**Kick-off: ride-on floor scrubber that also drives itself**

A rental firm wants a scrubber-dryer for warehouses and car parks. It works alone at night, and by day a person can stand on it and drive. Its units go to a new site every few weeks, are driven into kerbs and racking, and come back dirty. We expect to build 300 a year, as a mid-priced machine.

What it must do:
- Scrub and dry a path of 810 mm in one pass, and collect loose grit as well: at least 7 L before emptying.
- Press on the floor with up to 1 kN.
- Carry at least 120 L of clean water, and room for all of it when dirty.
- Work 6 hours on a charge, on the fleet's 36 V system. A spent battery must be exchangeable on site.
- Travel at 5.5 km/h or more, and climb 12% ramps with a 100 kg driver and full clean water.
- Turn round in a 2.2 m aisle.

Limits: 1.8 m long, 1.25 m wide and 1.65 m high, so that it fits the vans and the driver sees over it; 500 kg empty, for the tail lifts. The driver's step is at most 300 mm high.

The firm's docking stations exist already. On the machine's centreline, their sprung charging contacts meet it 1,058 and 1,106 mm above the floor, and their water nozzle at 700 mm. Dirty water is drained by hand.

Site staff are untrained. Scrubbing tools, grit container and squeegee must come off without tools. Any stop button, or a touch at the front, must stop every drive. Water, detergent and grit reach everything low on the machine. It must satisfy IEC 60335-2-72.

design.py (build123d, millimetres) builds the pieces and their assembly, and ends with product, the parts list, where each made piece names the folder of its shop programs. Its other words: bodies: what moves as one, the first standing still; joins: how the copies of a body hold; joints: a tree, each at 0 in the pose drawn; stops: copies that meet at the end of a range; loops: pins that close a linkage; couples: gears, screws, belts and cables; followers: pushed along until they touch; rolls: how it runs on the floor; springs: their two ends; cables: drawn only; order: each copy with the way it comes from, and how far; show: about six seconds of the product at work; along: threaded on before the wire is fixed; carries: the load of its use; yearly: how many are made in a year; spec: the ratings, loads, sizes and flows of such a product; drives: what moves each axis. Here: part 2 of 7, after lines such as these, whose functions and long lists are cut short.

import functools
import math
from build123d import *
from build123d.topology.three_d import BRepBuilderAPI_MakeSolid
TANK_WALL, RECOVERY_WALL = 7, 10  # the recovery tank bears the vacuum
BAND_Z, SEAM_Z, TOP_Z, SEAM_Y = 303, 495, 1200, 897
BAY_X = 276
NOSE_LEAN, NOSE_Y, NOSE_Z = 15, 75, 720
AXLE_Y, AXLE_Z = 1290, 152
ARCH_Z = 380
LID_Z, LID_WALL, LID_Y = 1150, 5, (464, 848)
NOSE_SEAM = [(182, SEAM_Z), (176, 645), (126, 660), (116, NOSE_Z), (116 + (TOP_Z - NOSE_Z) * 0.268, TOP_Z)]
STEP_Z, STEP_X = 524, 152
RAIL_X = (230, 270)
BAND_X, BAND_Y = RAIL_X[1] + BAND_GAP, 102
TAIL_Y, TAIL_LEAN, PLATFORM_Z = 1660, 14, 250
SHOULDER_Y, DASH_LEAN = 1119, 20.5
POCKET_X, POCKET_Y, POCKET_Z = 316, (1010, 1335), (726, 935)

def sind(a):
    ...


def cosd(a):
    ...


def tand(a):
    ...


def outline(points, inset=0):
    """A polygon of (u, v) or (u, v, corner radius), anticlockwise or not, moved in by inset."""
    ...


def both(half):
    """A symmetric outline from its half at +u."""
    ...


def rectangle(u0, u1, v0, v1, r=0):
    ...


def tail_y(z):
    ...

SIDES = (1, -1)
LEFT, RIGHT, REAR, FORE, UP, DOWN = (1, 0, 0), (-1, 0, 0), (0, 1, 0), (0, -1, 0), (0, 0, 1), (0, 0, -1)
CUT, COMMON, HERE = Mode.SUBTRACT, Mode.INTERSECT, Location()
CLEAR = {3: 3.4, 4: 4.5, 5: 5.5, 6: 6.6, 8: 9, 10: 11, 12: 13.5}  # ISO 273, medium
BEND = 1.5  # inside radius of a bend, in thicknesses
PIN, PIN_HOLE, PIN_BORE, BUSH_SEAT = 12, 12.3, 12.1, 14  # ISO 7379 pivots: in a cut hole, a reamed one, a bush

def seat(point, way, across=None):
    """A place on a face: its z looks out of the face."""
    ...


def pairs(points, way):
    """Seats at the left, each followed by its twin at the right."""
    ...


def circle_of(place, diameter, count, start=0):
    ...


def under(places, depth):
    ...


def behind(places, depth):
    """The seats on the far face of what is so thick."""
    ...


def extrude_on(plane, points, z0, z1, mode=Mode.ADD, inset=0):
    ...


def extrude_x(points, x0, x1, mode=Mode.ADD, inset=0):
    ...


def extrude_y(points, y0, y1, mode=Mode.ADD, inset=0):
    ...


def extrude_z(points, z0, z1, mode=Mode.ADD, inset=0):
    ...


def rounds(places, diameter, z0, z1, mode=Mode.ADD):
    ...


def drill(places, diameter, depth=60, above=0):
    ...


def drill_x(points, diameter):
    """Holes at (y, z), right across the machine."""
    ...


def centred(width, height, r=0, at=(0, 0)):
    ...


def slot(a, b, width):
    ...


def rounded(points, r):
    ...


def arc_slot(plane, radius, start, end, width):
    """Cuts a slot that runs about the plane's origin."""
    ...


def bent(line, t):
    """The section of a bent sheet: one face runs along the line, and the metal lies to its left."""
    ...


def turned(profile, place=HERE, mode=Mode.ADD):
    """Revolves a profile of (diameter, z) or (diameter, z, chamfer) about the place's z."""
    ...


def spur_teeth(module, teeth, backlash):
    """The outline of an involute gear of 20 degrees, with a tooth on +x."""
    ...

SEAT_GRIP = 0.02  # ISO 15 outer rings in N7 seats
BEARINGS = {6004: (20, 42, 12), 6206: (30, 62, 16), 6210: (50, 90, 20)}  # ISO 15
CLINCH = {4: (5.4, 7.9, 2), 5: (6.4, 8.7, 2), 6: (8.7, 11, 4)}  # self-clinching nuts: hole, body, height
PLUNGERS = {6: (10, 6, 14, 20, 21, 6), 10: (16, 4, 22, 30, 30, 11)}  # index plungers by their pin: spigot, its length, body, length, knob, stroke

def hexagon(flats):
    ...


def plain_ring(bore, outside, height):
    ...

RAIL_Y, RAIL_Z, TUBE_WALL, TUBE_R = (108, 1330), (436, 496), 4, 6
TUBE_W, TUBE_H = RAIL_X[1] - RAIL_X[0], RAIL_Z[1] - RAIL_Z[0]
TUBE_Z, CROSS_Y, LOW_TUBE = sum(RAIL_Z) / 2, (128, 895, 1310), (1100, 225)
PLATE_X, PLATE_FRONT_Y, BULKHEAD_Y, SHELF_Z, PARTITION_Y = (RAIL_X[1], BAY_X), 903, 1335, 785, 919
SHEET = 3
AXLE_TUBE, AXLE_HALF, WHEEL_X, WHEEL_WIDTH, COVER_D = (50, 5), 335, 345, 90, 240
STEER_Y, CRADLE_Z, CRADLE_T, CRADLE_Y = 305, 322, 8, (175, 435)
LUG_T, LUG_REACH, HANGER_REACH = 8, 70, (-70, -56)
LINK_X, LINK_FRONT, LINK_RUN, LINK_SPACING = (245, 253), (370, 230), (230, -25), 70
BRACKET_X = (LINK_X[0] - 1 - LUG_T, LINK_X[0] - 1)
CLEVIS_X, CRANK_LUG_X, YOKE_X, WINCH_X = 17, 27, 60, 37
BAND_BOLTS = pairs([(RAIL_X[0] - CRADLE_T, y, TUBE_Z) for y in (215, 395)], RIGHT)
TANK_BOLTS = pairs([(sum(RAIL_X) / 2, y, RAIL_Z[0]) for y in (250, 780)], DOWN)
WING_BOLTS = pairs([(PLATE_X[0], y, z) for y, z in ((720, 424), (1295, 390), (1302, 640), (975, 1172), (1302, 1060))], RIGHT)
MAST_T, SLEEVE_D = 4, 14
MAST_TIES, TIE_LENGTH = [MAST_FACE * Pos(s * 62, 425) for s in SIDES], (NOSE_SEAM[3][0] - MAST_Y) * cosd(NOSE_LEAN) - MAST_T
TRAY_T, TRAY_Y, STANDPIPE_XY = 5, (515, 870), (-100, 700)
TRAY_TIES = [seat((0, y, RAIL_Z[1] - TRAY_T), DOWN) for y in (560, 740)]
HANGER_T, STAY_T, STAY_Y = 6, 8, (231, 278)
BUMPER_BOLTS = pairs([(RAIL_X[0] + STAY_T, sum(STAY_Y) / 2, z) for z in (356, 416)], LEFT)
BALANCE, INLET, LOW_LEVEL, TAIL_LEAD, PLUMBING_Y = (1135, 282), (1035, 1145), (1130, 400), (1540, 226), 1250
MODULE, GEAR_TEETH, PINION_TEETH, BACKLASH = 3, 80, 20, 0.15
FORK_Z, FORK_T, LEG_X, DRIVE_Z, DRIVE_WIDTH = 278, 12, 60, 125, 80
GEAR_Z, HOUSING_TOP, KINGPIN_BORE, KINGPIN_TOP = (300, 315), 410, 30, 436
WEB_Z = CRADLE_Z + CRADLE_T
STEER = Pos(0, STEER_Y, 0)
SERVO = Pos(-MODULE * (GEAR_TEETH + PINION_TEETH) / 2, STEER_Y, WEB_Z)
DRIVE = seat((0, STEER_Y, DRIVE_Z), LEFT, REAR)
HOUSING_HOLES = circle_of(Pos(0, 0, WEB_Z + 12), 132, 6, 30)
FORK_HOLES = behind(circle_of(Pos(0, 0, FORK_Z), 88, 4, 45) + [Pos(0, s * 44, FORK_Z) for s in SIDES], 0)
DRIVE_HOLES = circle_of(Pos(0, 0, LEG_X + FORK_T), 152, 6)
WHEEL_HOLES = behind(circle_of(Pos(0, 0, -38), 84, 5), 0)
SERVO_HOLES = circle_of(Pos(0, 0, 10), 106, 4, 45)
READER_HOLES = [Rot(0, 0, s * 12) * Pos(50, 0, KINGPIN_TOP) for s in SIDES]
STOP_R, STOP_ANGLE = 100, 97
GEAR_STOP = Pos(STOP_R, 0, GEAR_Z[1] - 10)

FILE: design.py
WEB_STOPS = [STEER * Rot(0, 0, s * STOP_ANGLE) * Pos(STOP_R, 0, WEB_Z - 14) for s in SIDES]
PINION_Z = (GEAR_Z[0] - 1 - WEB_Z, GEAR_Z[1] + 2 - WEB_Z)
PINION_END = SERVO * Pos(0, 0, PINION_Z[0]) * Rot(180, 0, 0)
CRADLE_RIB_X, CRADLE_RIB_TOP, GUARD_X, GUARD_Z, GUARD_T = RAIL_X[0] - CRADLE_T, WEB_Z + 50, 190, GEAR_Z[0] - 4.5, 1.5
FORE_AND_AFT = [HERE, Pos(0, 2 * STEER_Y) * Rot(0, 0, 180)]
GUARD_SCREWS = pairs([(60, CRADLE_Y[0] - GUARD_T, WEB_Z + 14)], FORE)
KEY = {14: (5, 2.3), 17: (5, 2.3), 20: (6, 2.8)}  # DIN 6885: width, depth in the hub


def keyed_bore(d, z0, z1):
    width, depth = KEY[d]
    rounds([HERE], d + 0.02, z0, z1, CUT)
    extrude_z(rectangle(0, d / 2 + depth, -width / 2, width / 2), z0, z1, CUT)


def shaft_key(d, z0, z1, mode=Mode.ADD, play=0):
    width, depth = KEY[d]
    extrude_x(slot((0, z0 + width / 2), (0, z1 - width / 2), width - play), d / 2 + depth - 0.3 - width, d / 2 + depth - 0.3, mode)


def make_cradle():
    x = RAIL_X[0]
    with BuildPart() as cradle:
        extrude_y(bent([(-x, RAIL_Z[1] - 8), (-x, CRADLE_Z), (x, CRADLE_Z), (x, RAIL_Z[1] - 8)], CRADLE_T), *CRADLE_Y)
        drill([STEER * Pos(0, 0, WEB_Z)], 110.3)
        drill([SERVO], 60.3)
        drill([STEER * hole for hole in HOUSING_HOLES], 8)
        drill([SERVO * hole for hole in SERVO_HOLES], 6)
        drill(WEB_STOPS, 10, 0, 20)
        drill(BAND_BOLTS, CLEAR[8])
        drill(BUMPER_BOLTS, 8, 30)
    return cradle.part


def make_cradle_rib():
    with BuildPart() as rib:
        extrude_y(both([(CRADLE_RIB_X - 14, WEB_Z), (CRADLE_RIB_X, WEB_Z + 14), (CRADLE_RIB_X, CRADLE_RIB_TOP)]), CRADLE_Y[0], CRADLE_Y[0] + CRADLE_T)
        drill(GUARD_SCREWS, 6, 12)
    return rib.part


def make_gear_guard(rear=False):
    """One of two halves that shut the steering gears in from below."""
    front, middle = CRADLE_Y[0] - GUARD_T, STEER_Y - 0.5
    with BuildPart() as guard:
        extrude_x(bent([(front, WEB_Z + 24), (front, GUARD_Z), (middle, GUARD_Z)], GUARD_T), 6 - GUARD_X, GUARD_X - 6)
        extrude_y(bent([(-GUARD_X, CRADLE_Z - 2), (-GUARD_X, GUARD_Z), (GUARD_X, GUARD_Z), (GUARD_X, CRADLE_Z - 2)], GUARD_T), front + 6, middle)
        drill([STEER * Pos(0, 0, GEAR_Z[0])], 116, 10)
        drill([SERVO], 28, 50)
        drill(GUARD_SCREWS, CLEAR[6], 5)
        if rear:
            mirror(about=Plane((0, STEER_Y, 0), LEFT, REAR), mode=Mode.REPLACE)
    return guard.part


def make_kingpin_housing():
    outside, width = BEARINGS[6210][1] - SEAT_GRIP, BEARINGS[6210][2]
    with BuildPart() as housing:
        turned([(outside, CRADLE_Z, 1), (110, CRADLE_Z, 1), (110, WEB_Z), (150, WEB_Z, 1), (150, WEB_Z + 12, 1), (110, WEB_Z + 12), (110, HOUSING_TOP, 1), (outside, HOUSING_TOP, 1),
                (outside, HOUSING_TOP - width), (outside - 8, HOUSING_TOP - width), (outside - 8, CRADLE_Z + width), (outside, CRADLE_Z + width)])
        drill(HOUSING_HOLES, CLEAR[8])
        drill(READER_HOLES, 4, KINGPIN_TOP - HOUSING_TOP + 13)
    return housing.part


def make_kingpin():
    top, nut = FORK_Z + FORK_T, HOUSING_TOP + 13
    with BuildPart() as pin:
        turned([(KINGPIN_BORE, top - 6), (50, top - 6, 1), (50, top), (110, top, 1), (110, GEAR_Z[0], 1), (69.95, GEAR_Z[0]), (69.95, GEAR_Z[1], 1), (60, GEAR_Z[1]), (60, CRADLE_Z), (50, CRADLE_Z),
                (50, HOUSING_TOP - 5), (47.6, HOUSING_TOP - 5), (47.6, HOUSING_TOP - 1), (50, HOUSING_TOP - 1), (50, nut, 1), (45, nut), (45, KINGPIN_TOP, 1), (KINGPIN_BORE, KINGPIN_TOP)])
        drill(FORK_HOLES, CLEAR[8], 30)
    return pin.part


def make_steering_gear():
    with BuildPart() as gear:
        extrude(Pos(0, 0, GEAR_Z[0]) * spur_teeth(MODULE, GEAR_TEETH, BACKLASH), GEAR_Z[1] - GEAR_Z[0], dir=UP)
        turned([(0, GEAR_Z[0]), (72, GEAR_Z[0]), (70, GEAR_Z[0] + 1), (70, GEAR_Z[1]), (0, GEAR_Z[1])], mode=CUT)
        drill(FORK_HOLES, 8)
        drill([GEAR_STOP], 10, 20, 20)
    return gear.part


def make_pinion():
    with BuildPart() as pinion:
        extrude(Pos(0, 0, PINION_Z[0]) * Rot(0, 0, 180 / PINION_TEETH) * spur_teeth(MODULE, PINION_TEETH, BACKLASH), PINION_Z[1] - PINION_Z[0], dir=UP)
        keyed_bore(20, *PINION_Z)
    return pinion.part


def make_fork():
    top, x = FORK_Z + FORK_T, LEG_X + FORK_T
    with BuildPart() as fork:
        extrude_y(bent([(x, DRIVE_Z - 90), (x, top), (-62, top)], FORK_T), -90, 90)
        extrude_x(both([(90, DRIVE_Z - 90, 89), (90, DRIVE_Z + 60, 40), (80, FORK_Z - 40, 40), (80, top)]), -62, x, COMMON)
        drill([Pos(0, 0, top)], 50.3, 20)
        drill(FORK_HOLES, CLEAR[8], 20)
        drill([STEER.inverse() * DRIVE * Pos(0, 0, x)], 130.5, 20)
        drill([STEER.inverse() * DRIVE * hole for hole in DRIVE_HOLES], CLEAR[8], 20)
    return fork.part


def make_fork_guard():
    x = LEG_X + FORK_T + 4
    with BuildPart() as guard:
        extrude_z(bent([(-90, -130), (x, -130), (x, -40)], 4), 235, 260)
    return guard.part


def wheel_drive_case():
    with BuildPart() as case:
        turned([(50.1, -14), (130, -14, 6), (130, LEG_X - 14), (170, LEG_X - 14), (170, LEG_X), (130, LEG_X), (130, 160, 4), (100, 160), (100, 185, 3), (60, 185), (60, 195, 2), (0, 195), (0, 20), (50.1, 20)])
        drill(DRIVE_HOLES, 8, 30)
    return case.part


def wheel_drive_output():
    with BuildPart() as output:
        turned([(0, -36), (50, -36, 1), (50, -28), (110, -28), (110, -14.2), (50, -14.2), (50, 19.8), (0, 19.8)])
        drill(WHEEL_HOLES, 10, 30)
    return output.part


def drive_wheel():
    half = DRIVE_WIDTH / 2
    with BuildPart() as wheel:
        revolve(Plane.XZ * outline([(25.05, -38), (95, -38), (97, -half), (DRIVE_Z, -half, 12), (DRIVE_Z, half, 12), (97, half), (93, -28, 8), (25.05, -28)]), Axis.Z)
        drill(WHEEL_HOLES, CLEAR[10], 20)
    return wheel.part


def servo_case():
    with BuildPart() as case:
        extrude_z(centred(90, 90, 8), 0, 10)
        turned([(0, -5), (60, -5, 0.5), (60, 0), (80, 0), (80, 68, 2), (0, 68)])
        extrude_z(centred(60, 60, 6), 68, 150)
        extrude_z(centred(30, 14, 2, (0, 37)), 110, 135)
        rounds([HERE], 25.1, -5, 20, CUT)
        drill(SERVO_HOLES, CLEAR[6], 10)
    return case.part


def servo_shaft():
    with BuildPart() as shaft:
        turned([(8, PINION_Z[0]), (20, PINION_Z[0], 0.5), (20, PINION_Z[1]), (25, PINION_Z[1]), (25, 19.8), (0, 19.8), (0, PINION_Z[0] + 17), (8, PINION_Z[0] + 17)])
        shaft_key(20, PINION_Z[0] + 1, PINION_Z[1] - 1, play=0.02)
    return shaft.part


def bearing_nut():
    with BuildPart() as nut:
        turned([(50, 0), (61, 0), (70, 2.5), (70, 11), (50, 11)])
        for place in circle_of(HERE, 70, 4, 45):
            extrude_on(place, centred(5, 6), 0, 11, CUT)
    return nut.part


def encoder_reader():
    with BuildPart() as reader:
        extrude_z(rectangle(37, 58, -17, 17, 2), HOUSING_TOP, KINGPIN_TOP)
        drill(READER_HOLES, CLEAR[4])
    return reader.part


# ---- Scrub deck. The left motor drives the front roller; the right half is the left one, turned about.
DECK_Y, ROLLER_D, ROLLER_HALF, ROLLER_OFFSET, MOTOR_Z = 700, 150, 405, 95, 250
DECK_X, HOOD_Y, HOOD_Z, DECK_FOOT, DECK_SHOULDER, DECK_FRONT_Y = (408, 413), (515, 1009), 168, 20, 228, 505
ROLLER_Z = ROLLER_D / 2
TURNED = [HERE, Pos(0, 2 * DECK_Y, 0) * Rot(0, 0, 180)]
SPINDLE = seat((DECK_X[1], DECK_Y - ROLLER_OFFSET, ROLLER_Z), LEFT, REAR)
IDLER = seat((DECK_X[1], DECK_Y + ROLLER_OFFSET, ROLLER_Z), LEFT, REAR)
MOTOR = seat((DECK_X[1], DECK_Y, MOTOR_Z), LEFT, REAR)
DECK_T = DECK_X[1] - DECK_X[0]
SPINDLE_HOLES, MOTOR_HOLES = circle_of(HERE, 64, 4, 45), circle_of(HERE, 85, 4, 45)
PULLEY_HUB, SHAFT_SHORT, KEY_LENGTH = (-16, 9), 0.5, 22  # the shafts end short of the hubs, so that the screws clamp
SHAFT_END, MOTOR_SETBACK = PULLEY_HUB[1] - SHAFT_SHORT, -PULLEY_HUB[0]
SPINDLE_END_D, END_PLAY = 17, 0.2  # the pulley is clamped on a shoulder, clear of the inner ring, so that its screw doesn't load the balls
SPINDLE_SHOULDER = PULLEY_HUB[0] + END_PLAY
SPINDLE_BEARINGS_Z, IDLER_BEARING_Z, CORE_BORE, DOG_FLATS, DOG_Z = (-28, -74), -42, 80, 60, (-92, -82)
IDLER_HOLES, IDLER_HOLE_DEPTH = behind(circle_of(Pos(0, 0, IDLER_BEARING_Z), 54, 2), 0), 15  # two washers lap the outer ring, and take the roller's end thrust
PULLEY_D, BELT_Z, RIBS, RIB_PITCH, RIB_DEPTH, BELT_BACK = (34, 102), 9, 6, 2.34, 2, 1.5  # ISO 9982, PJ
RIB_ROOT, RIB_MIDDLES = 0.25, [BELT_Z + (k - (RIBS - 1) / 2) * RIB_PITCH for k in range(RIBS)]
COVER_X, COVER_T, RIM_T = 433, 2, 1.5
COVER_LINE = [(546, 24), (546, 120), (675, 308), (750, 308), (750, 195), (690, 115), (690, 24)]
RIM_FOOT, RIM_HEAD = (Vector((DECK_X[1] + COVER_X - COVER_T) / 2, *point) for point in COVER_LINE[1:3])
RIM_HOLE = seat(RIM_FOOT + (RIM_HEAD - RIM_FOOT) * 0.78, Vector(LEFT).cross(RIM_HEAD - RIM_FOOT))
SLEEVE_LENGTH = COVER_X + 1 - DECK_X[1]
COVER_BOLTS = [seat((DECK_X[1] + SLEEVE_LENGTH, y, z), LEFT) for y, z in ((712, 290), (676, 42), (645, 245))]
DOOR_T, DOOR_PINS = 4, [seat((DECK_X[0], y, 168), LEFT) for y in (778, 846)]
DOOR_KNOB = seat((DECK_X[1] + DOOR_T, 812, 173), LEFT)
BIN_Y, BIN_Z, BIN_T, BIN_LIP_Z = (893, 998), (32, 150), 1.5, 135
BIN_KNOB = seat((DECK_X[1] + 2, sum(BIN_Y) / 2, 173), LEFT)
SPRAY_Y, SPRAY_BAR, SPRAY_INLET_X, JETS = 534, (20, 2), -150, 9
SPRAY_FEED = Pos(SPRAY_INLET_X, SPRAY_Y, HOOD_Z - SHEET)
SPRAY_JETS = [seat((90 * (k - JETS // 2), SPRAY_Y, HOOD_Z - SHEET - SPRAY_BAR[0]), DOWN) for k in range(JETS)]
SKIRT_PIVOTS, SKIRT_RUN, SKIRT_STOP_R, SKIRT_FLOAT = [(521, 202), (788, 202)], (127, -87), 44, 12
SKIRT_X, SKIRT_T, SKIRT_BEND_Y, SKIRT_BEND, SKIRT_TAIL = 440, 4, 975, 28, 112
SKIRT_LINK_T, SKIRT_LINK_X, CARRIER_Z, CARRIER_END = 5, SKIRT_X - 5.2, (184, 233), (913, 268)
SKIRT_STOPS = pairs([(SKIRT_LINK_X, y + SKIRT_STOP_R, z) for y, z in SKIRT_PIVOTS], LEFT)
SKIRT_FEET = [(y + SKIRT_RUN[0], z + SKIRT_RUN[1]) for y, z in SKIRT_PIVOTS]
GATE_X, GATE_Y, GATE_Z, GATE_KNUCKLE, GUSSET_Y = SKIRT_X + SKIRT_T / 2, 490, (178.5, 238.5), 20, (523, 528)
GATE_REACH = Vector(GATE_X - DECK_X[0], DECK_FRONT_Y - GATE_Y)
GATE_OPEN = 90 + math.degrees(math.atan2(GATE_REACH.Y, GATE_REACH.X) - math.asin(SKIRT_T / 2 / GATE_REACH.length))
GATE_PINS = pairs([(GATE_X, GATE_Y, GATE_Z[1])], UP)
LATCH_X, LATCH_Y, TONGUE_T, GATE_STROKE = (DECK_X[0], SKIRT_X), 890, PLUNGERS[6][1], PLUNGERS[6][-1]
GATE_PLUNGERS = pairs([(sum(LATCH_X) / 2, LATCH_Y, DECK_SHOULDER + DECK_T + 0.2)], DOWN)
SKIRT_PINS = pairs([(SKIRT_X + SKIRT_T + 0.3, *pivot) for pivot in SKIRT_PIVOTS + SKIRT_FEET], LEFT)
STRAP_X = SKIRT_X + 2 * SKIRT_T + 3
STRAP_SCREWS = pairs([(STRAP_X, 475 + 143 * k, 52) for k in range(4)], LEFT)
STRAP_SCREWS += pairs([(STRAP_X - 80 * sind(SKIRT_BEND), SKIRT_BEND_Y + 11 * tand(SKIRT_BEND / 2) + 80 * cosd(SKIRT_BEND), 52)], (cosd(SKIRT_BEND), sind(SKIRT_BEND), 0))


def turned_pair(places):
    return [turn * place for turn in TURNED for place in places]


def make_hood():
    """The rollers turn against each other under it: they lift the grit between them, and the rear one throws it into the bin."""
    with BuildPart() as hood:
        extrude_x(bent([(HOOD_Y[1], 60), (HOOD_Y[1], HOOD_Z), (HOOD_Y[0], HOOD_Z), (HOOD_Y[0], 60)], SHEET), -DECK_X[0], DECK_X[0])
        drill([Pos(SPRAY_INLET_X, SPRAY_Y, HOOD_Z)], 13.5)
    return hood.part


def make_deck_side(side=1):
    turn, shoulder = TURNED[side < 0], DECK_SHOULDER
    x = sorted(side * x for x in DECK_X)
    with BuildPart() as plate:
        extrude_x(rounded([(DECK_FRONT_Y, DECK_FOOT), (DECK_FRONT_Y, shoulder), (DECK_Y - 62, shoulder), (DECK_Y - 55, 285), (DECK_Y - 30, 308), (DECK_Y + 30, 308), (DECK_Y + 55, 285),
                           (DECK_Y + 62, shoulder), (945, shoulder), (HOOD_Y[1] + 4, 172), (HOOD_Y[1] + 4, DECK_FOOT)], 8), *x)
        drill([turn * IDLER], ROLLER_D + 6, 10)
        drill([turn * SPINDLE, turn * MOTOR], 50.3, 10)
        sunk = [turn * SPINDLE * hole for hole in SPINDLE_HOLES] + [turn * MOTOR * hole for hole in MOTOR_HOLES]
        drill(sunk, CLEAR[5], 10)
        for place in sunk:
            turned([(0, 0), (11.2, 0), (0, -5.6)], place, CUT)
        drill([turn * bolt for bolt in COVER_BOLTS], 5, 30)
        drill([turn * pin for pin in DOOR_PINS], 6, 1, 10)
        drill([turn * DOOR_KNOB, BIN_KNOB], 6, 12)
        extrude_x(rectangle(*BIN_Y, *BIN_Z, 1), *x, CUT, -0.8)
    return plate.part


def make_spray_bar():
    size, wall = SPRAY_BAR
    top = HOOD_Z - SHEET
    with BuildPart() as bar:
        section = centred(size, size, 3, (SPRAY_Y, top - size / 2))
        extrude_x(section, -DECK_X[0], DECK_X[0])
        extrude_x(section, -DECK_X[0], DECK_X[0], CUT, wall)
        drill([SPRAY_FEED], 10, size / 2)
        drill(SPRAY_JETS, 2, size / 2)
    return bar.part


def make_spray_inlet():
    return plain_ring(10, 13, 35)


def make_spindle_housing():
    outside, width = BEARINGS[6004][1] - SEAT_GRIP, BEARINGS[6004][2]
    end = SPINDLE_BEARINGS_Z[1]
    with BuildPart() as housing:
        turned([(outside, 0, 0.5), (50, 0, 0.5), (50, -DECK_T), (76, -DECK_T, 0.5), (76, -DECK_T - 12, 0.5), (54, -DECK_T - 12), (54, end, 1), (outside, end, 0.5),
                (outside, end + width), (36, end + width), (36, SPINDLE_BEARINGS_Z[0]), (outside, SPINDLE_BEARINGS_Z[0])])
        drill(SPINDLE_HOLES, 5, 18)
    return housing.part


def make_spindle():
    collar = SPINDLE_BEARINGS_Z[1]
    with BuildPart() as spindle:
        turned([(0, DOG_Z[0]), (19.8, DOG_Z[0], 1), (19.8, DOG_Z[1]), (26, DOG_Z[1]), (26, collar), (20, collar), (20, SPINDLE_SHOULDER, 0.2),
                (SPINDLE_END_D, SPINDLE_SHOULDER), (SPINDLE_END_D, SHAFT_END, 0.5), (8, SHAFT_END), (8, SHAFT_END - 20), (0, SHAFT_END - 20)])
        shaft_key(SPINDLE_END_D, SHAFT_END - KEY_LENGTH, SHAFT_END + 6, CUT)
    return spindle.part


def spindle_key():
    with BuildPart() as key:
        shaft_key(SPINDLE_END_D, SHAFT_END - KEY_LENGTH, SHAFT_END)
    return key.part


def make_drive_dog():
    with BuildPart() as dog:
        extrude_z(rounded(hexagon(DOG_FLATS), 4), *DOG_Z)
        rounds([HERE], 20.1, *DOG_Z, CUT)
    return dog.part


def rib_line(d):
    """(diameter, z) over the grooves of a pulley."""
    top = RIB_ROOT + RIB_DEPTH * tand(20)
    return [(d - 2 * depth, z + dz) for z in RIB_MIDDLES for depth, dz in ((0, -top), (RIB_DEPTH, -RIB_ROOT), (RIB_DEPTH, RIB_ROOT), (0, top))]


def make_pulley(d, bore, recess, foot):
    end, hub, back, face = PULLEY_HUB[1], recess + 7, BELT_Z - 8, BELT_Z + 8
    with BuildPart() as pulley:
        turned([(0, foot), (recess, foot), (recess, foot + 1), (hub, foot + 1, 0.5), (hub, back), (d, back, 0.5), *rib_line(d), (d, face, 0.5), (recess, face), (recess, end), (0, end)])
        keyed_bore(bore, foot, face)
    return pulley.part


def make_motor_pulley():
    return make_pulley(PULLEY_D[0], 14, 21, PULLEY_HUB[0])


def make_roller_pulley():
    return make_pulley(PULLEY_D[1], SPINDLE_END_D, 27, SPINDLE_SHOULDER)


def ribbed_belt():
    small, large = (d / 2 for d in PULLEY_D)
    centre = (SPINDLE.inverse() * MOTOR).position
    toward, wrap = math.degrees(math.atan2(centre.Y, centre.X)), math.degrees(math.acos((large - small) / centre.length))

    def on(middle, r, angle):
        return middle + Vector(r * cosd(toward + angle), r * sind(toward + angle))

    a, b, c, d = on(Vector(), large, wrap), on(Vector(), large, -wrap), on(centre, small, -wrap), on(centre, small, wrap)
    way = Wire([Edge.make_three_point_arc(a, on(Vector(), large, 180), b), Edge.make_line(b, c), Edge.make_three_point_arc(c, on(centre, small, 0), d), Edge.make_line(d, a)])
    ribs = [(diameter / 2 + 0.02, z) for diameter, z in rib_line(0)]
    section = outline([*ribs, (BELT_BACK, ribs[-1][1]), (BELT_BACK, ribs[0][1])])
    with BuildPart() as belt:
        sweep(Plane(a, a.normalized(), a.cross(Vector(UP))) * section, way)
    return belt.part


def brush_motor_case():
    with BuildPart() as case:
        turned([(17.1, -1), (50, -1, 0.5), (50, -DECK_T), (110, -DECK_T, 2), (110, -195, 3), (96, -195), (96, -225, 6), (0, -225), (0, -30), (17.1, -30)])
        drill(MOTOR_HOLES, 5, 20)
    return case.part


def brush_motor_shaft():
    end = SHAFT_END + MOTOR_SETBACK
    with BuildPart() as shaft:
        turned([(0, -29.8), (17, -29.8), (17, 0), (14, 0), (14, end, 0.5), (6, end), (6, end - 14), (0, end - 14)])
        shaft_key(14, end - 1 - KEY_LENGTH, end - 1, play=0.02)
    return shaft.part


def make_motor_ring():
    """Sets the motor back, so that its pulley sits on the whole shaft."""
    foot = -DECK_T - MOTOR_SETBACK
    with BuildPart() as ring:
        turned([(42, -0.5), (50, -0.5, 0.5), (50, -DECK_T), (100, -DECK_T, 0.5), (100, foot, 0.5), (50.05, foot, 0.5), (50.05, foot + 5), (42, foot + 5)])
        drill(MOTOR_HOLES, CLEAR[5], 30)
    return ring.part


def roller_brush():
    """Drawn on its spindle; the core has a hexagon socket at that end and a plain bore at the other."""
    near, far = ROLLER_HALF - DECK_X[1], -ROLLER_HALF - DECK_X[1]
    with BuildPart() as brush:
        turned([(CORE_BORE, near, 2), (ROLLER_D, near, 3), (ROLLER_D, far, 3), (CORE_BORE, far, 2), (CORE_BORE, far + 50), (DOG_FLATS - 10, far + 50),
                (DOG_FLATS - 10, DOG_Z[1] + 4), (CORE_BORE, DOG_Z[1] + 4)])
        extrude_z(hexagon(DOG_FLATS + 0.5), DOG_Z[0] - 0.5, DOG_Z[1] + 4, CUT)
    return brush.part


def make_idler_door():
    with BuildPart() as door:
        extrude_x(rounded([(712, DECK_FOOT), (712, 112), (768, 182), (860, 182), (878, 140), (878, DECK_FOOT)], 8), DECK_X[1], DECK_X[1] + DOOR_T)
        drill([IDLER], 20.2, 0, 10)
        drill(DOOR_PINS, 6.3, 0, 20)
        drill([DOOR_KNOB], CLEAR[6])
    return door.part


def make_idler_stub():
    end, width = IDLER_BEARING_Z, BEARINGS[6004][2]
    with BuildPart() as stub:
        turned([(8, end), (20, end, 0.5), (20, end + width), (26, end + width), (26, 0), (19.9, 0), (19.9, DOOR_T, 0.5), (0, DOOR_T), (0, end + 20), (8, end + 20)])
    return stub.part


def make_idler_hub():
    outside, width = BEARINGS[6004][1] - SEAT_GRIP, BEARINGS[6004][2]
    end, rim = IDLER_BEARING_Z, ROLLER_HALF - DECK_X[1]
    with BuildPart() as hub:
        turned([(outside, end, 0.5), (CORE_BORE + 0.08, end, 3), (CORE_BORE + 0.08, rim), (CORE_BORE + 10, rim), (CORE_BORE + 10, rim + 4, 0.5), (28, rim + 4, 0.5),
                (28, end + width + 2), (36, end + width + 2), (36, end + width), (outside, end + width)])
        drill(IDLER_HOLES, 6, IDLER_HOLE_DEPTH)
    return hub.part


def make_belt_cover():
    with BuildPart() as cover:
        extrude_x([COVER_LINE[0], *rounded(COVER_LINE[1:-1], 5), COVER_LINE[-1]], COVER_X - COVER_T, COVER_X)
        drill(COVER_BOLTS, 10.1)
    return cover.part


def make_cover_sleeve():
    return plain_ring(6, 10, SLEEVE_LENGTH)


def make_cover_rim():
    with BuildPart() as rim:
        extrude_x(bent(COVER_LINE[::-1], RIM_T), DECK_X[1], COVER_X - COVER_T)
        drill([RIM_HOLE], 5, 4, 4)
    return rim.part


def make_bin():
    with BuildPart() as bin:
        extrude_x(bent([(BIN_Y[0], BIN_LIP_Z), (BIN_Y[0], BIN_Z[0]), (BIN_Y[1], BIN_Z[0]), (BIN_Y[1], BIN_Z[1])], BIN_T), -DECK_X[1], DECK_X[1])
        drill([Pos(60 * k, sum(BIN_Y) / 2 + dy, BIN_Z[0] + 5) for k in range(-6, 7) for dy in (-20, 20)], 4, 10)
    return bin.part


def make_bin_end():
    with BuildPart() as end:
        extrude_x(rectangle(*BIN_Y, *BIN_Z, (1 + BEND) * BIN_T), -DECK_X[1], BIN_T - DECK_X[1], inset=BIN_T)
    return end.part


def make_bin_face():
    with BuildPart() as face:
        extrude_x(rectangle(BIN_Y[0] - 6, BIN_Y[1] + 6, BIN_Z[0] - 6, 186, 8), DECK_X[1], DECK_X[1] + 2)
        extrude_x(slot((BIN_Y[0] + 25, 125), (BIN_Y[1] - 25, 125), 24), DECK_X[1], DECK_X[1] + 2, CUT)
        drill([BIN_KNOB], CLEAR[6])
    return face.part


# ---- Side skirts: each floats on two links under a carrier, which swings out like a gate and frees the bin and the rollers
def make_gate_bracket():
    (low, high), tip = GATE_Z, GATE_X + 14
    with BuildPart() as bracket:
        extrude_y(bent([(tip, high), (DECK_X[1], high), (DECK_X[1], low), (tip, low)], DECK_T), GATE_Y - 14, GATE_Y + 45)
        extrude_z([(DECK_X[1], GATE_Y - 14), (tip, GATE_Y - 14, 13), (tip, GATE_Y + 7, 13), (GATE_X - 14, GATE_Y + 28), (GATE_X - 14, GATE_Y + 45), (DECK_X[1], GATE_Y + 45)], low, high, COMMON)
        drill(GATE_PINS[:1], PIN_HOLE, high - low)
    return bracket.part


def make_gate_gusset():
    x = DECK_X[0]
    with BuildPart() as gusset:
        extrude_y([(x - 85, HOOD_Z), (x, HOOD_Z), (x, DECK_SHOULDER), (x - 25, DECK_SHOULDER, 5), (x - 85, HOOD_Z + 8, 5)], *GUSSET_Y)
    return gusset.part


def make_gate_knuckle():
    length = GATE_Z[1] - GATE_Z[0] - 2 * DECK_T - 0.5
    with BuildPart() as knuckle:
        turned([(PIN_BORE, 0, 0.5), (GATE_KNUCKLE, 0, 0.5), (GATE_KNUCKLE, length, 0.5), (PIN_BORE, length, 0.5)])
    return knuckle.part


def make_gate_keeper():
    with BuildPart() as keeper:
        extrude_z(rectangle(*LATCH_X, LATCH_Y - 14, LATCH_Y + 14), DECK_SHOULDER, DECK_SHOULDER + DECK_T)
        drill(under(GATE_PLUNGERS[:1], -10), 6.3, 20)
    return keeper.part


def make_gate_tongue():
    """Closes the carrier's raised end, and holds the plunger that locks it."""
    (end, top), floor = CARRIER_END, GATE_PLUNGERS[0].position.Z
    with BuildPart() as tongue:
        extrude_x(bent([(LATCH_Y - 16, floor), (end, floor), (end, top)], TONGUE_T), *LATCH_X)
        drill(GATE_PLUNGERS[:1], PLUNGERS[6][0], TONGUE_T)
    return tongue.part


def make_skirt_carrier():
    (low, high), (end, top), front = CARRIER_Z, CARRIER_END, GATE_Y + GATE_KNUCKLE / 2
    with BuildPart() as carrier:
        extrude_x([(front, low), (front, high), *rounded([(818, high), (849, top), (end, top), (end, 216), (860, 216), (826, low)], 4)], SKIRT_X, SKIRT_X + SKIRT_T)
        drill_x(SKIRT_PIVOTS, 8.3)
        for y, z in SKIRT_PIVOTS:
            arc_slot(Plane.YZ.offset(SKIRT_X).shift_origin((SKIRT_X, y, z)), SKIRT_STOP_R, 0, SKIRT_FLOAT, 6.1)
    return carrier.part


def make_skirt_link(corner=(70, 0)):
    """Drawn about its upper pivot."""
    with BuildPart() as link:
        extrude_x(rounded([(0, 0), corner, SKIRT_RUN], 0), 0, SKIRT_LINK_T, inset=-15)
        drill_x([(0, 0), SKIRT_RUN, (SKIRT_STOP_R, 0)], 6)
    return link.part


def make_wide_skirt_link():
    return make_skirt_link((200, -18))


def skirt_layer(side, out, t, y0, z0, z1):
    """A strip that follows the skirt, so far out from the bracket's inner face."""
    x, y = SKIRT_X + out + t, SKIRT_BEND_Y + (out + t) * tand(SKIRT_BEND / 2)
    line = [(side * x, y0), (side * x, y, 40 + out), (side * (x - SKIRT_TAIL * sind(SKIRT_BEND)), y + SKIRT_TAIL * cosd(SKIRT_BEND))]
    extrude_z(bent(line[::side], t), z0, z1)


def make_skirt_bracket(side=1):
    x = sorted((side * SKIRT_X, side * (SKIRT_X + SKIRT_T)))
    with BuildPart() as bracket:
        skirt_layer(side, 0, SKIRT_T, 440, 36, 96)
        for y, z in SKIRT_FEET:
            extrude_x([(y - 36, 90), (y - 18, z + 14, 10), (y + 18, z + 14, 10), (y + 36, 90)], *x)
        drill_x(SKIRT_FEET, 8.3)
        drill(STRAP_SCREWS, CLINCH[6][0])
    return bracket.part


def make_skirt_blade(side=1):
    with BuildPart() as blade:
        skirt_layer(side, SKIRT_T, SKIRT_T, 424, 1, 91)
        drill(STRAP_SCREWS, CLEAR[6])
    return blade.part


def make_skirt_strap(side=1):
    with BuildPart() as strap:
        skirt_layer(side, 2 * SKIRT_T, 3, 450, 36, 93)
        extrude_x(rectangle(922, 1200, 78, 100), -500, 500, CUT)
        drill(STRAP_SCREWS, CLEAR[6])
    return strap.part


# ---- Deck lift: an actuator turns a crank, which presses the deck down through a spring and lifts it by a nut
LINK_REAR = (LINK_FRONT[0] + LINK_RUN[0], LINK_FRONT[1] + LINK_RUN[1])
LINK_PIVOTS = [(y, z + k * LINK_SPACING) for y, z in (LINK_FRONT, LINK_REAR) for k in (0, 1)]
CRANK_PIVOT = (CROSS_Y[1] + HANGER_REACH[0], TUBE_Z + HANGER_REACH[1])
CRANK_TIP, CRANK_HEEL = (DECK_Y, 385), (837, 330)
RAM_PIN = (LOW_TUBE[0], LOW_TUBE[1] + TUBE_H / 2 + LUG_REACH)
RAM = Plane((0, *RAM_PIN), LEFT, Vector(0, *CRANK_HEEL) - Vector(0, *RAM_PIN)).location
RAM_LENGTH, RAM_STROKE, EYE_WIDTH = math.dist(RAM_PIN, CRANK_HEEL), (-10, 50), 33
TRUNNION_Z, TRUNNION_HALF, TRUNNION_SIZE = 253, 35, (36, 24)
HOOD_RIB_HEIGHT, HOOD_RIB_SHORT = 20, 10
TRUNNION_TAPS, TRUNNION_TAP_DEPTH, ROD_THREAD = pairs([(TRUNNION_HALF, 0, 0)], LEFT), 21, 26
SPRING = {"wire": 4.5, "outer": 33, "active_coils": 12, "free_length": 128, "fitted_length": 104}  # 15 N/mm; the ends are closed and ground
DECK_FLOAT = (-22, 27)  # the trunnion lands on the nut's washer and on the eye's spigot, which guides the spring
SPRING_Z, SPRING_NUT_Z = TRUNNION_Z + TRUNNION_SIZE[1] / 2, TRUNNION_Z - TRUNNION_SIZE[1] / 2 + DECK_FLOAT[0]
EYE_Z = (SPRING_Z + DECK_FLOAT[1] - CRANK_TIP[1], SPRING_Z + SPRING["fitted_length"] - CRANK_TIP[1], 15)
ROD_Z = (SPRING_NUT_Z - 21 - CRANK_TIP[1], EYE_Z[0] + 22)
LINK_PINS = pairs([(BRACKET_X[1] + 10, *pivot) for pivot in LINK_PIVOTS], LEFT)
TRUNNION_PINS = pairs([(TRUNNION_HALF + 10, DECK_Y, TRUNNION_Z)], LEFT)
CLEVIS_PINS = [seat((CLEVIS_X + LUG_T, *pin), LEFT) for pin in (CRANK_TIP, CRANK_HEEL, RAM_PIN)]
CRANK_PIN = seat((CRANK_LUG_X + LUG_T, *CRANK_PIVOT), LEFT)


def make_deck_link():
    with BuildPart() as link:
        extrude_x(slot((0, 0), LINK_RUN, 30), *LINK_X)
        drill_x([(0, 0), LINK_RUN], BUSH_SEAT)
    return link.part


def make_deck_lug():
    y, z = LINK_REAR
    with BuildPart() as lug:
        extrude_x([(y - 40, HOOD_Z), (y - 20, z + LINK_SPACING + 20, 16), (y + 20, z + LINK_SPACING + 20, 16), (y + 36, HOOD_Z)], *BRACKET_X)
        drill_x(LINK_PIVOTS[2:], 10)
    return lug.part


def make_trunnion_lug():
    """Its foot runs on as a rib, which takes the deck's load to the hood's two flanges."""
    front, rear, top = HOOD_Y[0] + HOOD_RIB_SHORT, HOOD_Y[1] - HOOD_RIB_SHORT, HOOD_Z + HOOD_RIB_HEIGHT
    with BuildPart() as lug:
        extrude_x([(front, HOOD_Z), (front, top, 10), (DECK_Y - 40, top, 15), (DECK_Y - 18, TRUNNION_Z + 18, 16), (DECK_Y + 18, TRUNNION_Z + 18, 16),
                   (DECK_Y + 40, top, 15), (rear, top, 10), (rear, HOOD_Z)], TRUNNION_HALF + 1, TRUNNION_HALF + 1 + LUG_T)
        drill_x([(DECK_Y, TRUNNION_Z)], BUSH_SEAT)
    return lug.part


def make_trunnion():
    with BuildPart() as trunnion:
        extrude_x(centred(*TRUNNION_SIZE), -TRUNNION_HALF, TRUNNION_HALF)
        drill([Pos(0, 0, 20)], PIN_BORE)
        drill(TRUNNION_TAPS, 10, TRUNNION_TAP_DEPTH)
    return trunnion.part


def make_rod_eye():
    with BuildPart() as eye:
        turned([(PIN + 0.1, ROD_Z[1]), (PIN + 0.1, EYE_Z[0]), (22, EYE_Z[0], 1), (22, EYE_Z[1]), (32, EYE_Z[1], 0.5), (32, EYE_Z[2], 2), (0, EYE_Z[2]), (0, ROD_Z[1])])
        drill_x([(0, 0)], PIN_BORE)
    return eye.part


def make_spring_rod():
    with BuildPart() as rod:
        turned([(0, ROD_Z[0]), (PIN, ROD_Z[0], 1), (PIN, ROD_Z[1], 1), (0, ROD_Z[1])])
    return rod.part


def make_deck_spring():
    return plain_ring(SPRING["outer"] - 2 * SPRING["wire"], SPRING["outer"], SPRING["fitted_length"])


def make_crank_plate():
    with BuildPart() as plate:
        extrude_x(rounded([CRANK_PIVOT, CRANK_TIP, CRANK_HEEL], 0), CLEVIS_X, CLEVIS_X + LUG_T, inset=-20)
        drill_x([CRANK_TIP, CRANK_HEEL], PIN_HOLE)
        drill_x([CRANK_PIVOT], 22.2)
    return plate.part

def make_crank_hub():
    half = CRANK_LUG_X - 0.3
    with BuildPart() as hub:
        turned([(PIN_BORE, -half, 0.5), (22, -half, 0.5), (22, half, 0.5), (PIN_BORE, half, 0.5)])
    return hub.part


def actuator_case(length):
    """Drawn about its rear eye, with the rod along z."""
    with BuildPart() as case:
        extrude_x([(-14, 24), (-14, -14, 13), (14, -14, 13), (14, 24)], -EYE_WIDTH / 2, EYE_WIDTH / 2)
        extrude_z(slot((0, 0), (0, 40), 44), 24, 58)
        rounds([HERE], 36, 58, length - 45)
        rounds([Pos(0, 40)], 40, 58, 140)
        rounds([HERE], 24.1, 45, length, CUT)
        drill_x([(0, 0)], PIN_BORE)
    return case.part


def actuator_rod(length):
    with BuildPart() as rod:
        rounds([HERE], 24, 75, length - 6)
        rounds([seat((0, 0, length), LEFT)], 28, -EYE_WIDTH / 2, EYE_WIDTH / 2)
        drill_x([(0, length)], PIN_BORE)
    return rod.part


# ---- Squeegee: an arm swings under a yoke, which hangs on the pin of an actuator and is free to ride up
LIFT_PIN = (LOW_TUBE[0], LOW_TUBE[1] - TUBE_H / 2 - LUG_REACH)
SWING_Y, SLOT_R, SWING, LIFT, DIP = 1125, 115, 15, 9, 3  # degrees: the rear wheels limit the swing; it dips to follow the floor
BEAM_Z, BEAM_T, ARM_T, YOKE_T, BLADE_T = 59, 4, 8, 6, 4
ARM_Z = BEAM_Z + BEAM_T
YOKE_Z = ARM_Z + ARM_T + 1
REAR_ARC, FRONT_ARC = (845, 790, 1, 39.5), (718, 883, -1, 37.5)  # centre y, radius inside the channel, way out, half angle
STUB_Y, STUB_LENGTH, SUCTION = 1618, 40, (38, 2)
WINCH_PIN = (CROSS_Y[2] + HANGER_REACH[0], TUBE_Z + HANGER_REACH[1])
WINCH, WINCH_LENGTH = Plane((WINCH_X, *WINCH_PIN), LEFT, DOWN).location, WINCH_PIN[1] - LIFT_PIN[1]
YOKE_LIFTER = seat((YOKE_X + 0.5, WINCH_PIN[0], LIFT_PIN[1]), LEFT)
SWING_PINS = [seat((0, y, YOKE_Z - 10), DOWN) for y in (SWING_Y, SWING_Y + SLOT_R)]
YOKE_PIN = seat((YOKE_X + 2 + LUG_T, *LIFT_PIN), LEFT)
WINCH_FORK = EYE_WIDTH + 0.4  # room for the eye between the welded lugs, which the bolt draws in
WINCH_BOLT = seat((WINCH_X + WINCH_FORK / 2 + LUG_T, *WINCH_PIN), LEFT)
BEAM_KNOBS = pairs([(130, 1608, ARM_Z + ARM_T)], UP)
CASTORS, CASTOR_R = [Pos(s * 200, 1520, ARM_Z) for s in SIDES], 25
BLADE_FLEX = 3  # the blades are drawn straight, on the floor; at work they flex until the castors land
CASTOR_DROP = CASTOR_R + BLADE_FLEX - ARM_Z
END_ROLLERS = [Pos(s * 495, 1462, ARM_Z) for s in SIDES]
END_ROLLER_Z = (3, 31)


def on_arc(arc, out, angle, z):
    y, r, way, _ = arc
    r += way * out
    return seat((r * sind(angle), y + r * cosd(angle), z), (way * sind(angle), way * cosd(angle), 0), UP)


REAR_STRAP_SCREWS, FRONT_STRAP_SCREWS = ([on_arc(arc, 2 * SHEET + BLADE_T, 17.5 * k, 42) for k in range(-2, 3)] for arc in (REAR_ARC, FRONT_ARC))
STRAP_LATCH = on_arc(REAR_ARC, 2 * SHEET + BLADE_T, -29, 42)


def rolled(arc, out, t, z0, z1, more=0):
    """A strip that follows one wall of the beam."""
    y, r, way, half = arc
    section = Plane((0, y, 0), (sind(half + more), cosd(half + more), 0), (cosd(half + more), -sind(half + more), 0))
    revolve(section * outline(rectangle(r + way * out, r + way * (out + t), z0, z1)), Axis((0, y, 0), UP), 2 * (half + more))


def make_yoke():
    (y, z), hook = LIFT_PIN, WINCH_PIN[0]
    with BuildPart() as yoke:
        extrude_y(bent([(-YOKE_X, z + 20), (-YOKE_X, YOKE_Z), (YOKE_X, YOKE_Z), (YOKE_X, z + 20)], YOKE_T), y - 20, hook + 19)
        drill_x([LIFT_PIN], PIN_HOLE)
        extrude_x(rounded([(hook - 9, z - 29), (hook + 7, z - 29), (hook + 8.5, z + PIN / 2), (hook - 6.5, z + PIN / 2)], 3), 0, YOKE_X, CUT)
        drill(SWING_PINS, 10.3, 20)
    return yoke.part


def make_squeegee_arm():
    x, y, _ = BEAM_KNOBS[0].position
    with BuildPart() as arm:
        extrude_z(both(rounded([(30, SWING_Y - 28), (58, SWING_Y + SLOT_R), (70, 1420), (228, 1495), (228, 1545), (x + 30, 1575), (x + 30, y + 18), (x - 40, y + 18), (50, 1565)], 12)), ARM_Z, ARM_Z + ARM_T)
        extrude_z(both(rounded([(22, 1300), (36, 1445), (130, 1505), (110, 1530)], 12)), ARM_Z, ARM_Z + ARM_T, CUT)
        for s in SIDES:  # open slots: the beam breaks away when it is caught
            extrude_z(slot((s * x, y), (s * x, y + 40), CLEAR[8]), ARM_Z, ARM_Z + ARM_T, CUT)
        drill(SWING_PINS[:1], BUSH_SEAT, 20)
        arc_slot(Plane((0, SWING_Y, ARM_Z)), SLOT_R, 90 - SWING, 90 + SWING, PIN_HOLE)
        drill(CASTORS, CLEAR[10], 0, 20)
    return arm.part


def make_centring_cam():
    """Hangs under the axle: its ramps bring the rising arm to the middle, and keep the lifted beam off the tyres."""
    top = AXLE_Z - AXLE_TUBE[0] / 2
    with BuildPart() as cam:
        extrude_y(both([(66, 105, 4), (110, ARM_Z + ARM_T + 2, 3), (126, ARM_Z + ARM_T + 2, 3), (126, 100, 10), (100, top)]), AXLE_Y - LUG_T / 2, AXLE_Y + LUG_T / 2)
    return cam.part


def make_beam_top():
    front, rear = ([on_arc(arc, SHEET, s * FRONT_ARC[3] if arc is FRONT_ARC else s * arc[3], BEAM_Z).position for s in (-1, 0, 1)] for arc in (FRONT_ARC, REAR_ARC))
    with BuildPart() as top:
        edge = Wire([Edge.make_three_point_arc(*front), Edge.make_line(front[2], rear[2]), Edge.make_three_point_arc(*rear[::-1]), Edge.make_line(rear[0], front[0])])
        extrude(Face(edge), BEAM_T, dir=UP)
        rounds(END_ROLLERS, 44, -BEAM_T, 0)
        drill([Pos(0, STUB_Y, ARM_Z)], SUCTION[0] - 2 * SUCTION[1] - 2)
        drill(BEAM_KNOBS, CLEAR[8])
        drill(END_ROLLERS, 10.2)
    return top.part


def make_beam_wall(arc, screws):
    with BuildPart() as wall:
        rolled(arc, 0, SHEET, 24, BEAM_Z)
        drill(screws, CLINCH[5][0], 14)
    return wall.part


def make_blade(arc, screws):
    with BuildPart() as blade:
        rolled(arc, SHEET, BLADE_T, 0, BEAM_Z - 1)
        drill(screws, CLEAR[5], 14)
        if arc is FRONT_ARC:  # notches let air and water into the channel
            for k in range(-5, 6):
                extrude_on(on_arc(arc, SHEET, 6 * k, 0), centred(24, 8), -2, BLADE_T + 2, CUT)
    return blade.part


def make_blade_strap(arc, screws):
    with BuildPart() as strap:
        rolled(arc, SHEET + BLADE_T, SHEET, 27, BEAM_Z - 2, -1)
        drill(screws, CLEAR[5], 14, 1)
    return strap.part


def make_suction_stub():
    return plain_ring(SUCTION[0] - 2 * SUCTION[1], SUCTION[0], STUB_LENGTH)


def hose_cuff():
    """Drawn on the end of a pipe of 38, which it grips; the hose is screwed into its wide end."""
    bore = SUCTION[0] - 2
    with BuildPart() as cuff:
        turned([(bore, -28, 1.5), (48, -28, 1), (48, -4), (52, 0), (52, 22, 1), (45.4, 22), (45.4, 0), (bore, 0)])
    return cuff.part


def make_roller_post():
    low, high = END_ROLLER_Z
    with BuildPart() as post:
        turned([(0, 0.5 - BEAM_T), (10, 0.5 - BEAM_T, 0.5), (10, 0), (24, 0), (24, low, 0.5), (14, low), (14, high - 9.7, 0.5), (6, high - 9.7), (6, high - 25), (0, high - 25)])
    return post.part


def make_end_roller():
    low, high = END_ROLLER_Z
    with BuildPart() as roller:
        turned([(14.2, low, 0.5), (110, low, 2), (110, high, 2), (88, high, 1), (88, high - 10), (14.2, high - 10, 0.5)])
    return roller.part


def castor_fork():
    drop = CASTOR_DROP
    with BuildPart() as fork:
        extrude_x([(-20, 0), (20, 0), (12, drop - 10, 10), (-12, drop - 10, 10)], -14, 14)
        extrude_y(rectangle(-11, 11, -70, -8), -30, 30, CUT)
        rounds([seat((0, 0, drop), LEFT)], 8, -14, 14)
        rounds([HERE], 10, 0, 24)
    return fork.part


def toggle_latch():
    with BuildPart() as latch:
        extrude_z(centred(20, 30, 3), 0, 4)
        extrude_z(centred(16, 70, 5, (0, 10)), 4, 12)
        extrude_z(centred(4, 50, 1.5, (0, -45)), 4, 8)
    return latch.part


# ---- Bumper: a band with a safety edge and a bristle skirt, hung from the cradle
BUMPER_PLAN, BUMPER_R, BUMPER_Z, BUMPER_SHELF_Z = [(311, 46), (440, 268), (440, 405)], 60, (90, 185), 153
EDGE_D, EDGE_Z, BRISTLE_T = 22, 137, 4
EDGE_LEAD = seat((250, BUMPER_PLAN[0][1], EDGE_Z), FORE)
BUMPER_POST = (294, 277)


def bumper_line(out, inside_r=None):
    """The plan of the band's outer face, moved out; from the right end round the nose to the left end."""
    plan = [Vector(p) for p in [*((-x, y) for x, y in BUMPER_PLAN[::-1]), *BUMPER_PLAN]]
    ways = [(b - a).normalized() for a, b in zip(plan, plan[1:])]
    moved = [p - Vector(0, 0, out).cross(a + b) / (1 + a.dot(b)) for p, a, b in zip(plan, ways[:1] + ways, ways + ways[-1:])]
    return [(p.X, p.Y, BUMPER_R + out if inside_r is None else inside_r) if 0 < k < len(plan) - 1 else (p.X, p.Y) for k, p in enumerate(moved)]


def bumper_screws():
    corners = [Vector(p[0], p[1], 105) for p in bumper_line(BRISTLE_T + 2)]
    shares = [(0.4,), (0.4,), (0.14, 0.5, 0.86), (0.6,), (0.6,)]
    return [seat(a + (b - a) * share, (b - a).cross(Vector(UP))) for a, b, row in zip(corners, corners[1:], shares) for share in row]


BRISTLE_SCREWS = bumper_screws()


def bumper_layer(out, t, z0, z1):
    extrude_z(bent(bumper_line(out, BUMPER_R + out - t), t), z0, z1)


def make_bumper_band():
    with BuildPart() as band:
        bumper_layer(0, SHEET, *BUMPER_Z)
        drill(BRISTLE_SCREWS, CLINCH[5][0], 15)
        drill([EDGE_LEAD], 10, SHEET)
        drill(pairs([(BUMPER_PLAN[-1][0], y, 168) for y in (330, 392)], LEFT), 5, SHEET)
    return band.part


def bristle_skirt():
    with BuildPart() as skirt:
        bumper_layer(BRISTLE_T, BRISTLE_T, 10, 120)
        drill(BRISTLE_SCREWS, CLEAR[5], 15)
    return skirt.part


def make_bristle_strip():
    with BuildPart() as strip:
        bumper_layer(BRISTLE_T + 2, 2, 90, 120)
        drill(BRISTLE_SCREWS, CLEAR[5], 15)
    return strip.part


def make_bumper_shelf():
    end = BUMPER_PLAN[-1][1]
    with BuildPart() as shelf:
        extrude_z(bumper_line(-SHEET), BUMPER_SHELF_Z - SHEET, BUMPER_SHELF_Z)
        extrude_z(both([(130, 85, 80), (222, 170, 80), (222, end + 1)]), BUMPER_SHELF_Z - SHEET, BUMPER_SHELF_Z, CUT)
        drill(TANK_BOLTS[:2], 22, 0, RAIL_Z[0])  # for the driver
    return shelf.part


def safety_edge():
    """A rubber switching strip with an adhesive foot: a touch opens the stop loop."""
    half = EDGE_D / 2
    with BuildPart() as edge:
        with BuildLine(mode=Mode.PRIVATE):
            way = FilletPolyline([(p[0], p[1], EDGE_Z) for p in bumper_line(0)], radius=BUMPER_R)
        sweep(Plane(way @ 0, RIGHT, way % 0) * outline([(0, -half, 5), (EDGE_D, -half, half - 0.5), (EDGE_D, half, half - 0.5), (0, half, 5)]), way)
    return edge.part


def make_bumper_hanger():
    """With the stay it makes an angle, which hangs on the cradle's side."""
    x, foot = RAIL_X[0], BUMPER_SHELF_Z
    with BuildPart() as hanger:
        extrude_y([(x, foot), (x + 62, foot), (x + 62, 245, 15), (x + 18, 298, 20), (x + 18, 400, 6), (x, 400)], STAY_Y[0] - HANGER_T, STAY_Y[0])
        drill([seat((x + 40, STAY_Y[0], z), REAR) for z in (195, 235)], 12)
    return hanger.part


def make_bumper_stay():
    top = RAIL_Z[0] - 4
    with BuildPart() as stay:
        extrude_x([(STAY_Y[0], BUMPER_SHELF_Z), (STAY_Y[1], BUMPER_SHELF_Z), (STAY_Y[1], top, 8), (STAY_Y[0], top, 8)], RAIL_X[0], RAIL_X[0] + STAY_T)
        drill(BUMPER_BOLTS[::2], CLEAR[8], 20)
    return stay.part


def make_bumper_post():
    with BuildPart() as post:
        extrude_z(bent([(-32, 56), (-32, 0), (32, 0), (32, 56)], SHEET), 0, 96)
        extrude_y(slot((0, 28), (0, 58), 28), -1, SHEET + 1, CUT)
        extrude_x([(12, 97), (57, 97), (57, 55)], -40, 40, CUT)
    return post.part


# ---- Tanks. The solution tank is moulded as a front and two wings, which hoses join
FITTING, BOSS, NECK, PIPE, CONDUIT, STUB_PIPE = 20, 26, 44, (45, 3.5), (20, 3.5), (SUCTION[0], 3)
HOLE_START, HOLE_DEPTH = 6, 17  # above and under the outer face, which may lean
BARBS = {13: (FITTING, 26), 25: (32, 34), 32: (40, 38)}  # barbs by their hose: hole, length
TANK_INSERTS = under(TANK_BOLTS, TUBE_H) + under(TRAY_TIES, TRAY_T) + under(MAST_TIES, MAST_T + TIE_LENGTH)
BAND_INSERTS = under(BAND_BOLTS, CRADLE_T + TUBE_W)
WING_INSERTS = under(WING_BOLTS, PLATE_X[1] - PLATE_X[0])
OPENING = rectangle(-190, 190, 560, 800, 50)
STANDPIPE, STANDPIPE_Z = Pos(*STANDPIPE_XY, SEAM_Z + 1), (-30, 605)
BASKET_D, BASKET_Z = (150, 146), (-80, 12)
DRAIN = seat((-200, 480, SEAM_Z + 1), DOWN)
VACUUM, VACUUM_INSIDE = seat((80, SEAM_Y - 1, 1060), REAR, LEFT), 36
# Pipes run through the recovery tank from wall to wall and brace it against the vacuum, where a mould would have kiss-offs
BRACE, BRACE_Z, BRACE_TOPS = (40, 3.7), (760, 990), (LID_Z, TOP_Z)
LOW_BRACES, HIGH_BRACES = ([seat((x, SEAM_Y - 1, z), FORE, DOWN) for x in xs] for xs, z in zip(((160, -160), (150, 0, -150)), BRACE_Z))
SHORT_BRACES, TALL_BRACE = [Pos(s * 222, 620, SEAM_Z + 1) for s in SIDES], Pos(-42, 372, SEAM_Z + 1)
BRACE_LENGTHS = [SEAM_Y - 1 - NOSE_SEAM[3][0] - (z - NOSE_Z) * tand(NOSE_LEAN) for z in BRACE_Z] + [z - SEAM_Z - 1 for z in BRACE_TOPS]
TIE_D, WING_TIE_LENGTH, TIE_POINTS = 30, 150, [(1080, 560), (1215, 690), (1390, 520)]
LEVEL_BOSSES = [seat((-94, SEAM_Y - 1, 855), REAR), *(seat((-BAY_X, *level), LEFT) for level in (LOW_LEVEL, (1060, 1095)))]  # recovery tank full; solution low, full
LEVEL_SWITCHES = under(LEVEL_BOSSES, -3)
OVERFLOW, OVERFLOW_Z, OVERFLOWS = (32, 3), (ARCH_Z - 10, 1135, TOP_Z + 3.95 - TANK_WALL), pairs([(308, 935, ARCH_Z)], DOWN)  # foot, mouth, head
OVERFLOW_MOUTH = 20
DOCK_BARB, BAND_VENT = pairs([(118, 76, STEP_Z)], UP)
BALANCE_BARBS, FILLER_BARB = pairs([(BAY_X, *BALANCE)], RIGHT), seat((BAY_X, *INLET), RIGHT)
ELBOWS, ELBOW_HOLE, ELBOW_REACH = [seat((BAND_X, 475, 398), RIGHT, REAR), seat((BAY_X, 620, 398), RIGHT, FORE)], 35, (44, 28)
NECKS = [*(seat((s * 345, 1108, 247), DOWN, LEFT) for s in SIDES), seat((0, BAND_Y, 345), REAR)]  # the strainer, and two drains
FILTER, BARREL, FILTER_OUTLET = NECKS[0] * Pos(0, 0, 3), seat((0, 0, 44), LEFT), seat((-15, 0, 76), RIGHT)
POCKET_CAP, POCKET_CUP, CUP_HOLE = seat((-372, 1075, POCKET_Z[0]), UP), seat((-364, 1265, POCKET_Z[0]), UP), 60
POD_CONDUITS, CONDUIT_LENGTH = pairs([(BAY_X - 4, 1160, 1098), (BAY_X - 4, 1235, 1048)], RIGHT), 100
WING_SLOPE = math.degrees(math.atan2(TOP_Z + 4 - 1078, tail_y(1078) - SHOULDER_Y))
HANDLES = [Pos(s * 310, SHOULDER_Y, TOP_Z + 4) * Rot(-WING_SLOPE, 0, 0) * Pos(0, 131) for s in SIDES]
HANDLE_HOLES = [Pos(0, s * 75, 0) for s in SIDES]
HANDLE_INSERTS = [handle * hole for hole in HANDLE_HOLES for handle in HANDLES]
LAMP_INSERTS = pairs([(352, 1595, PLATFORM_Z + 3)], DOWN)
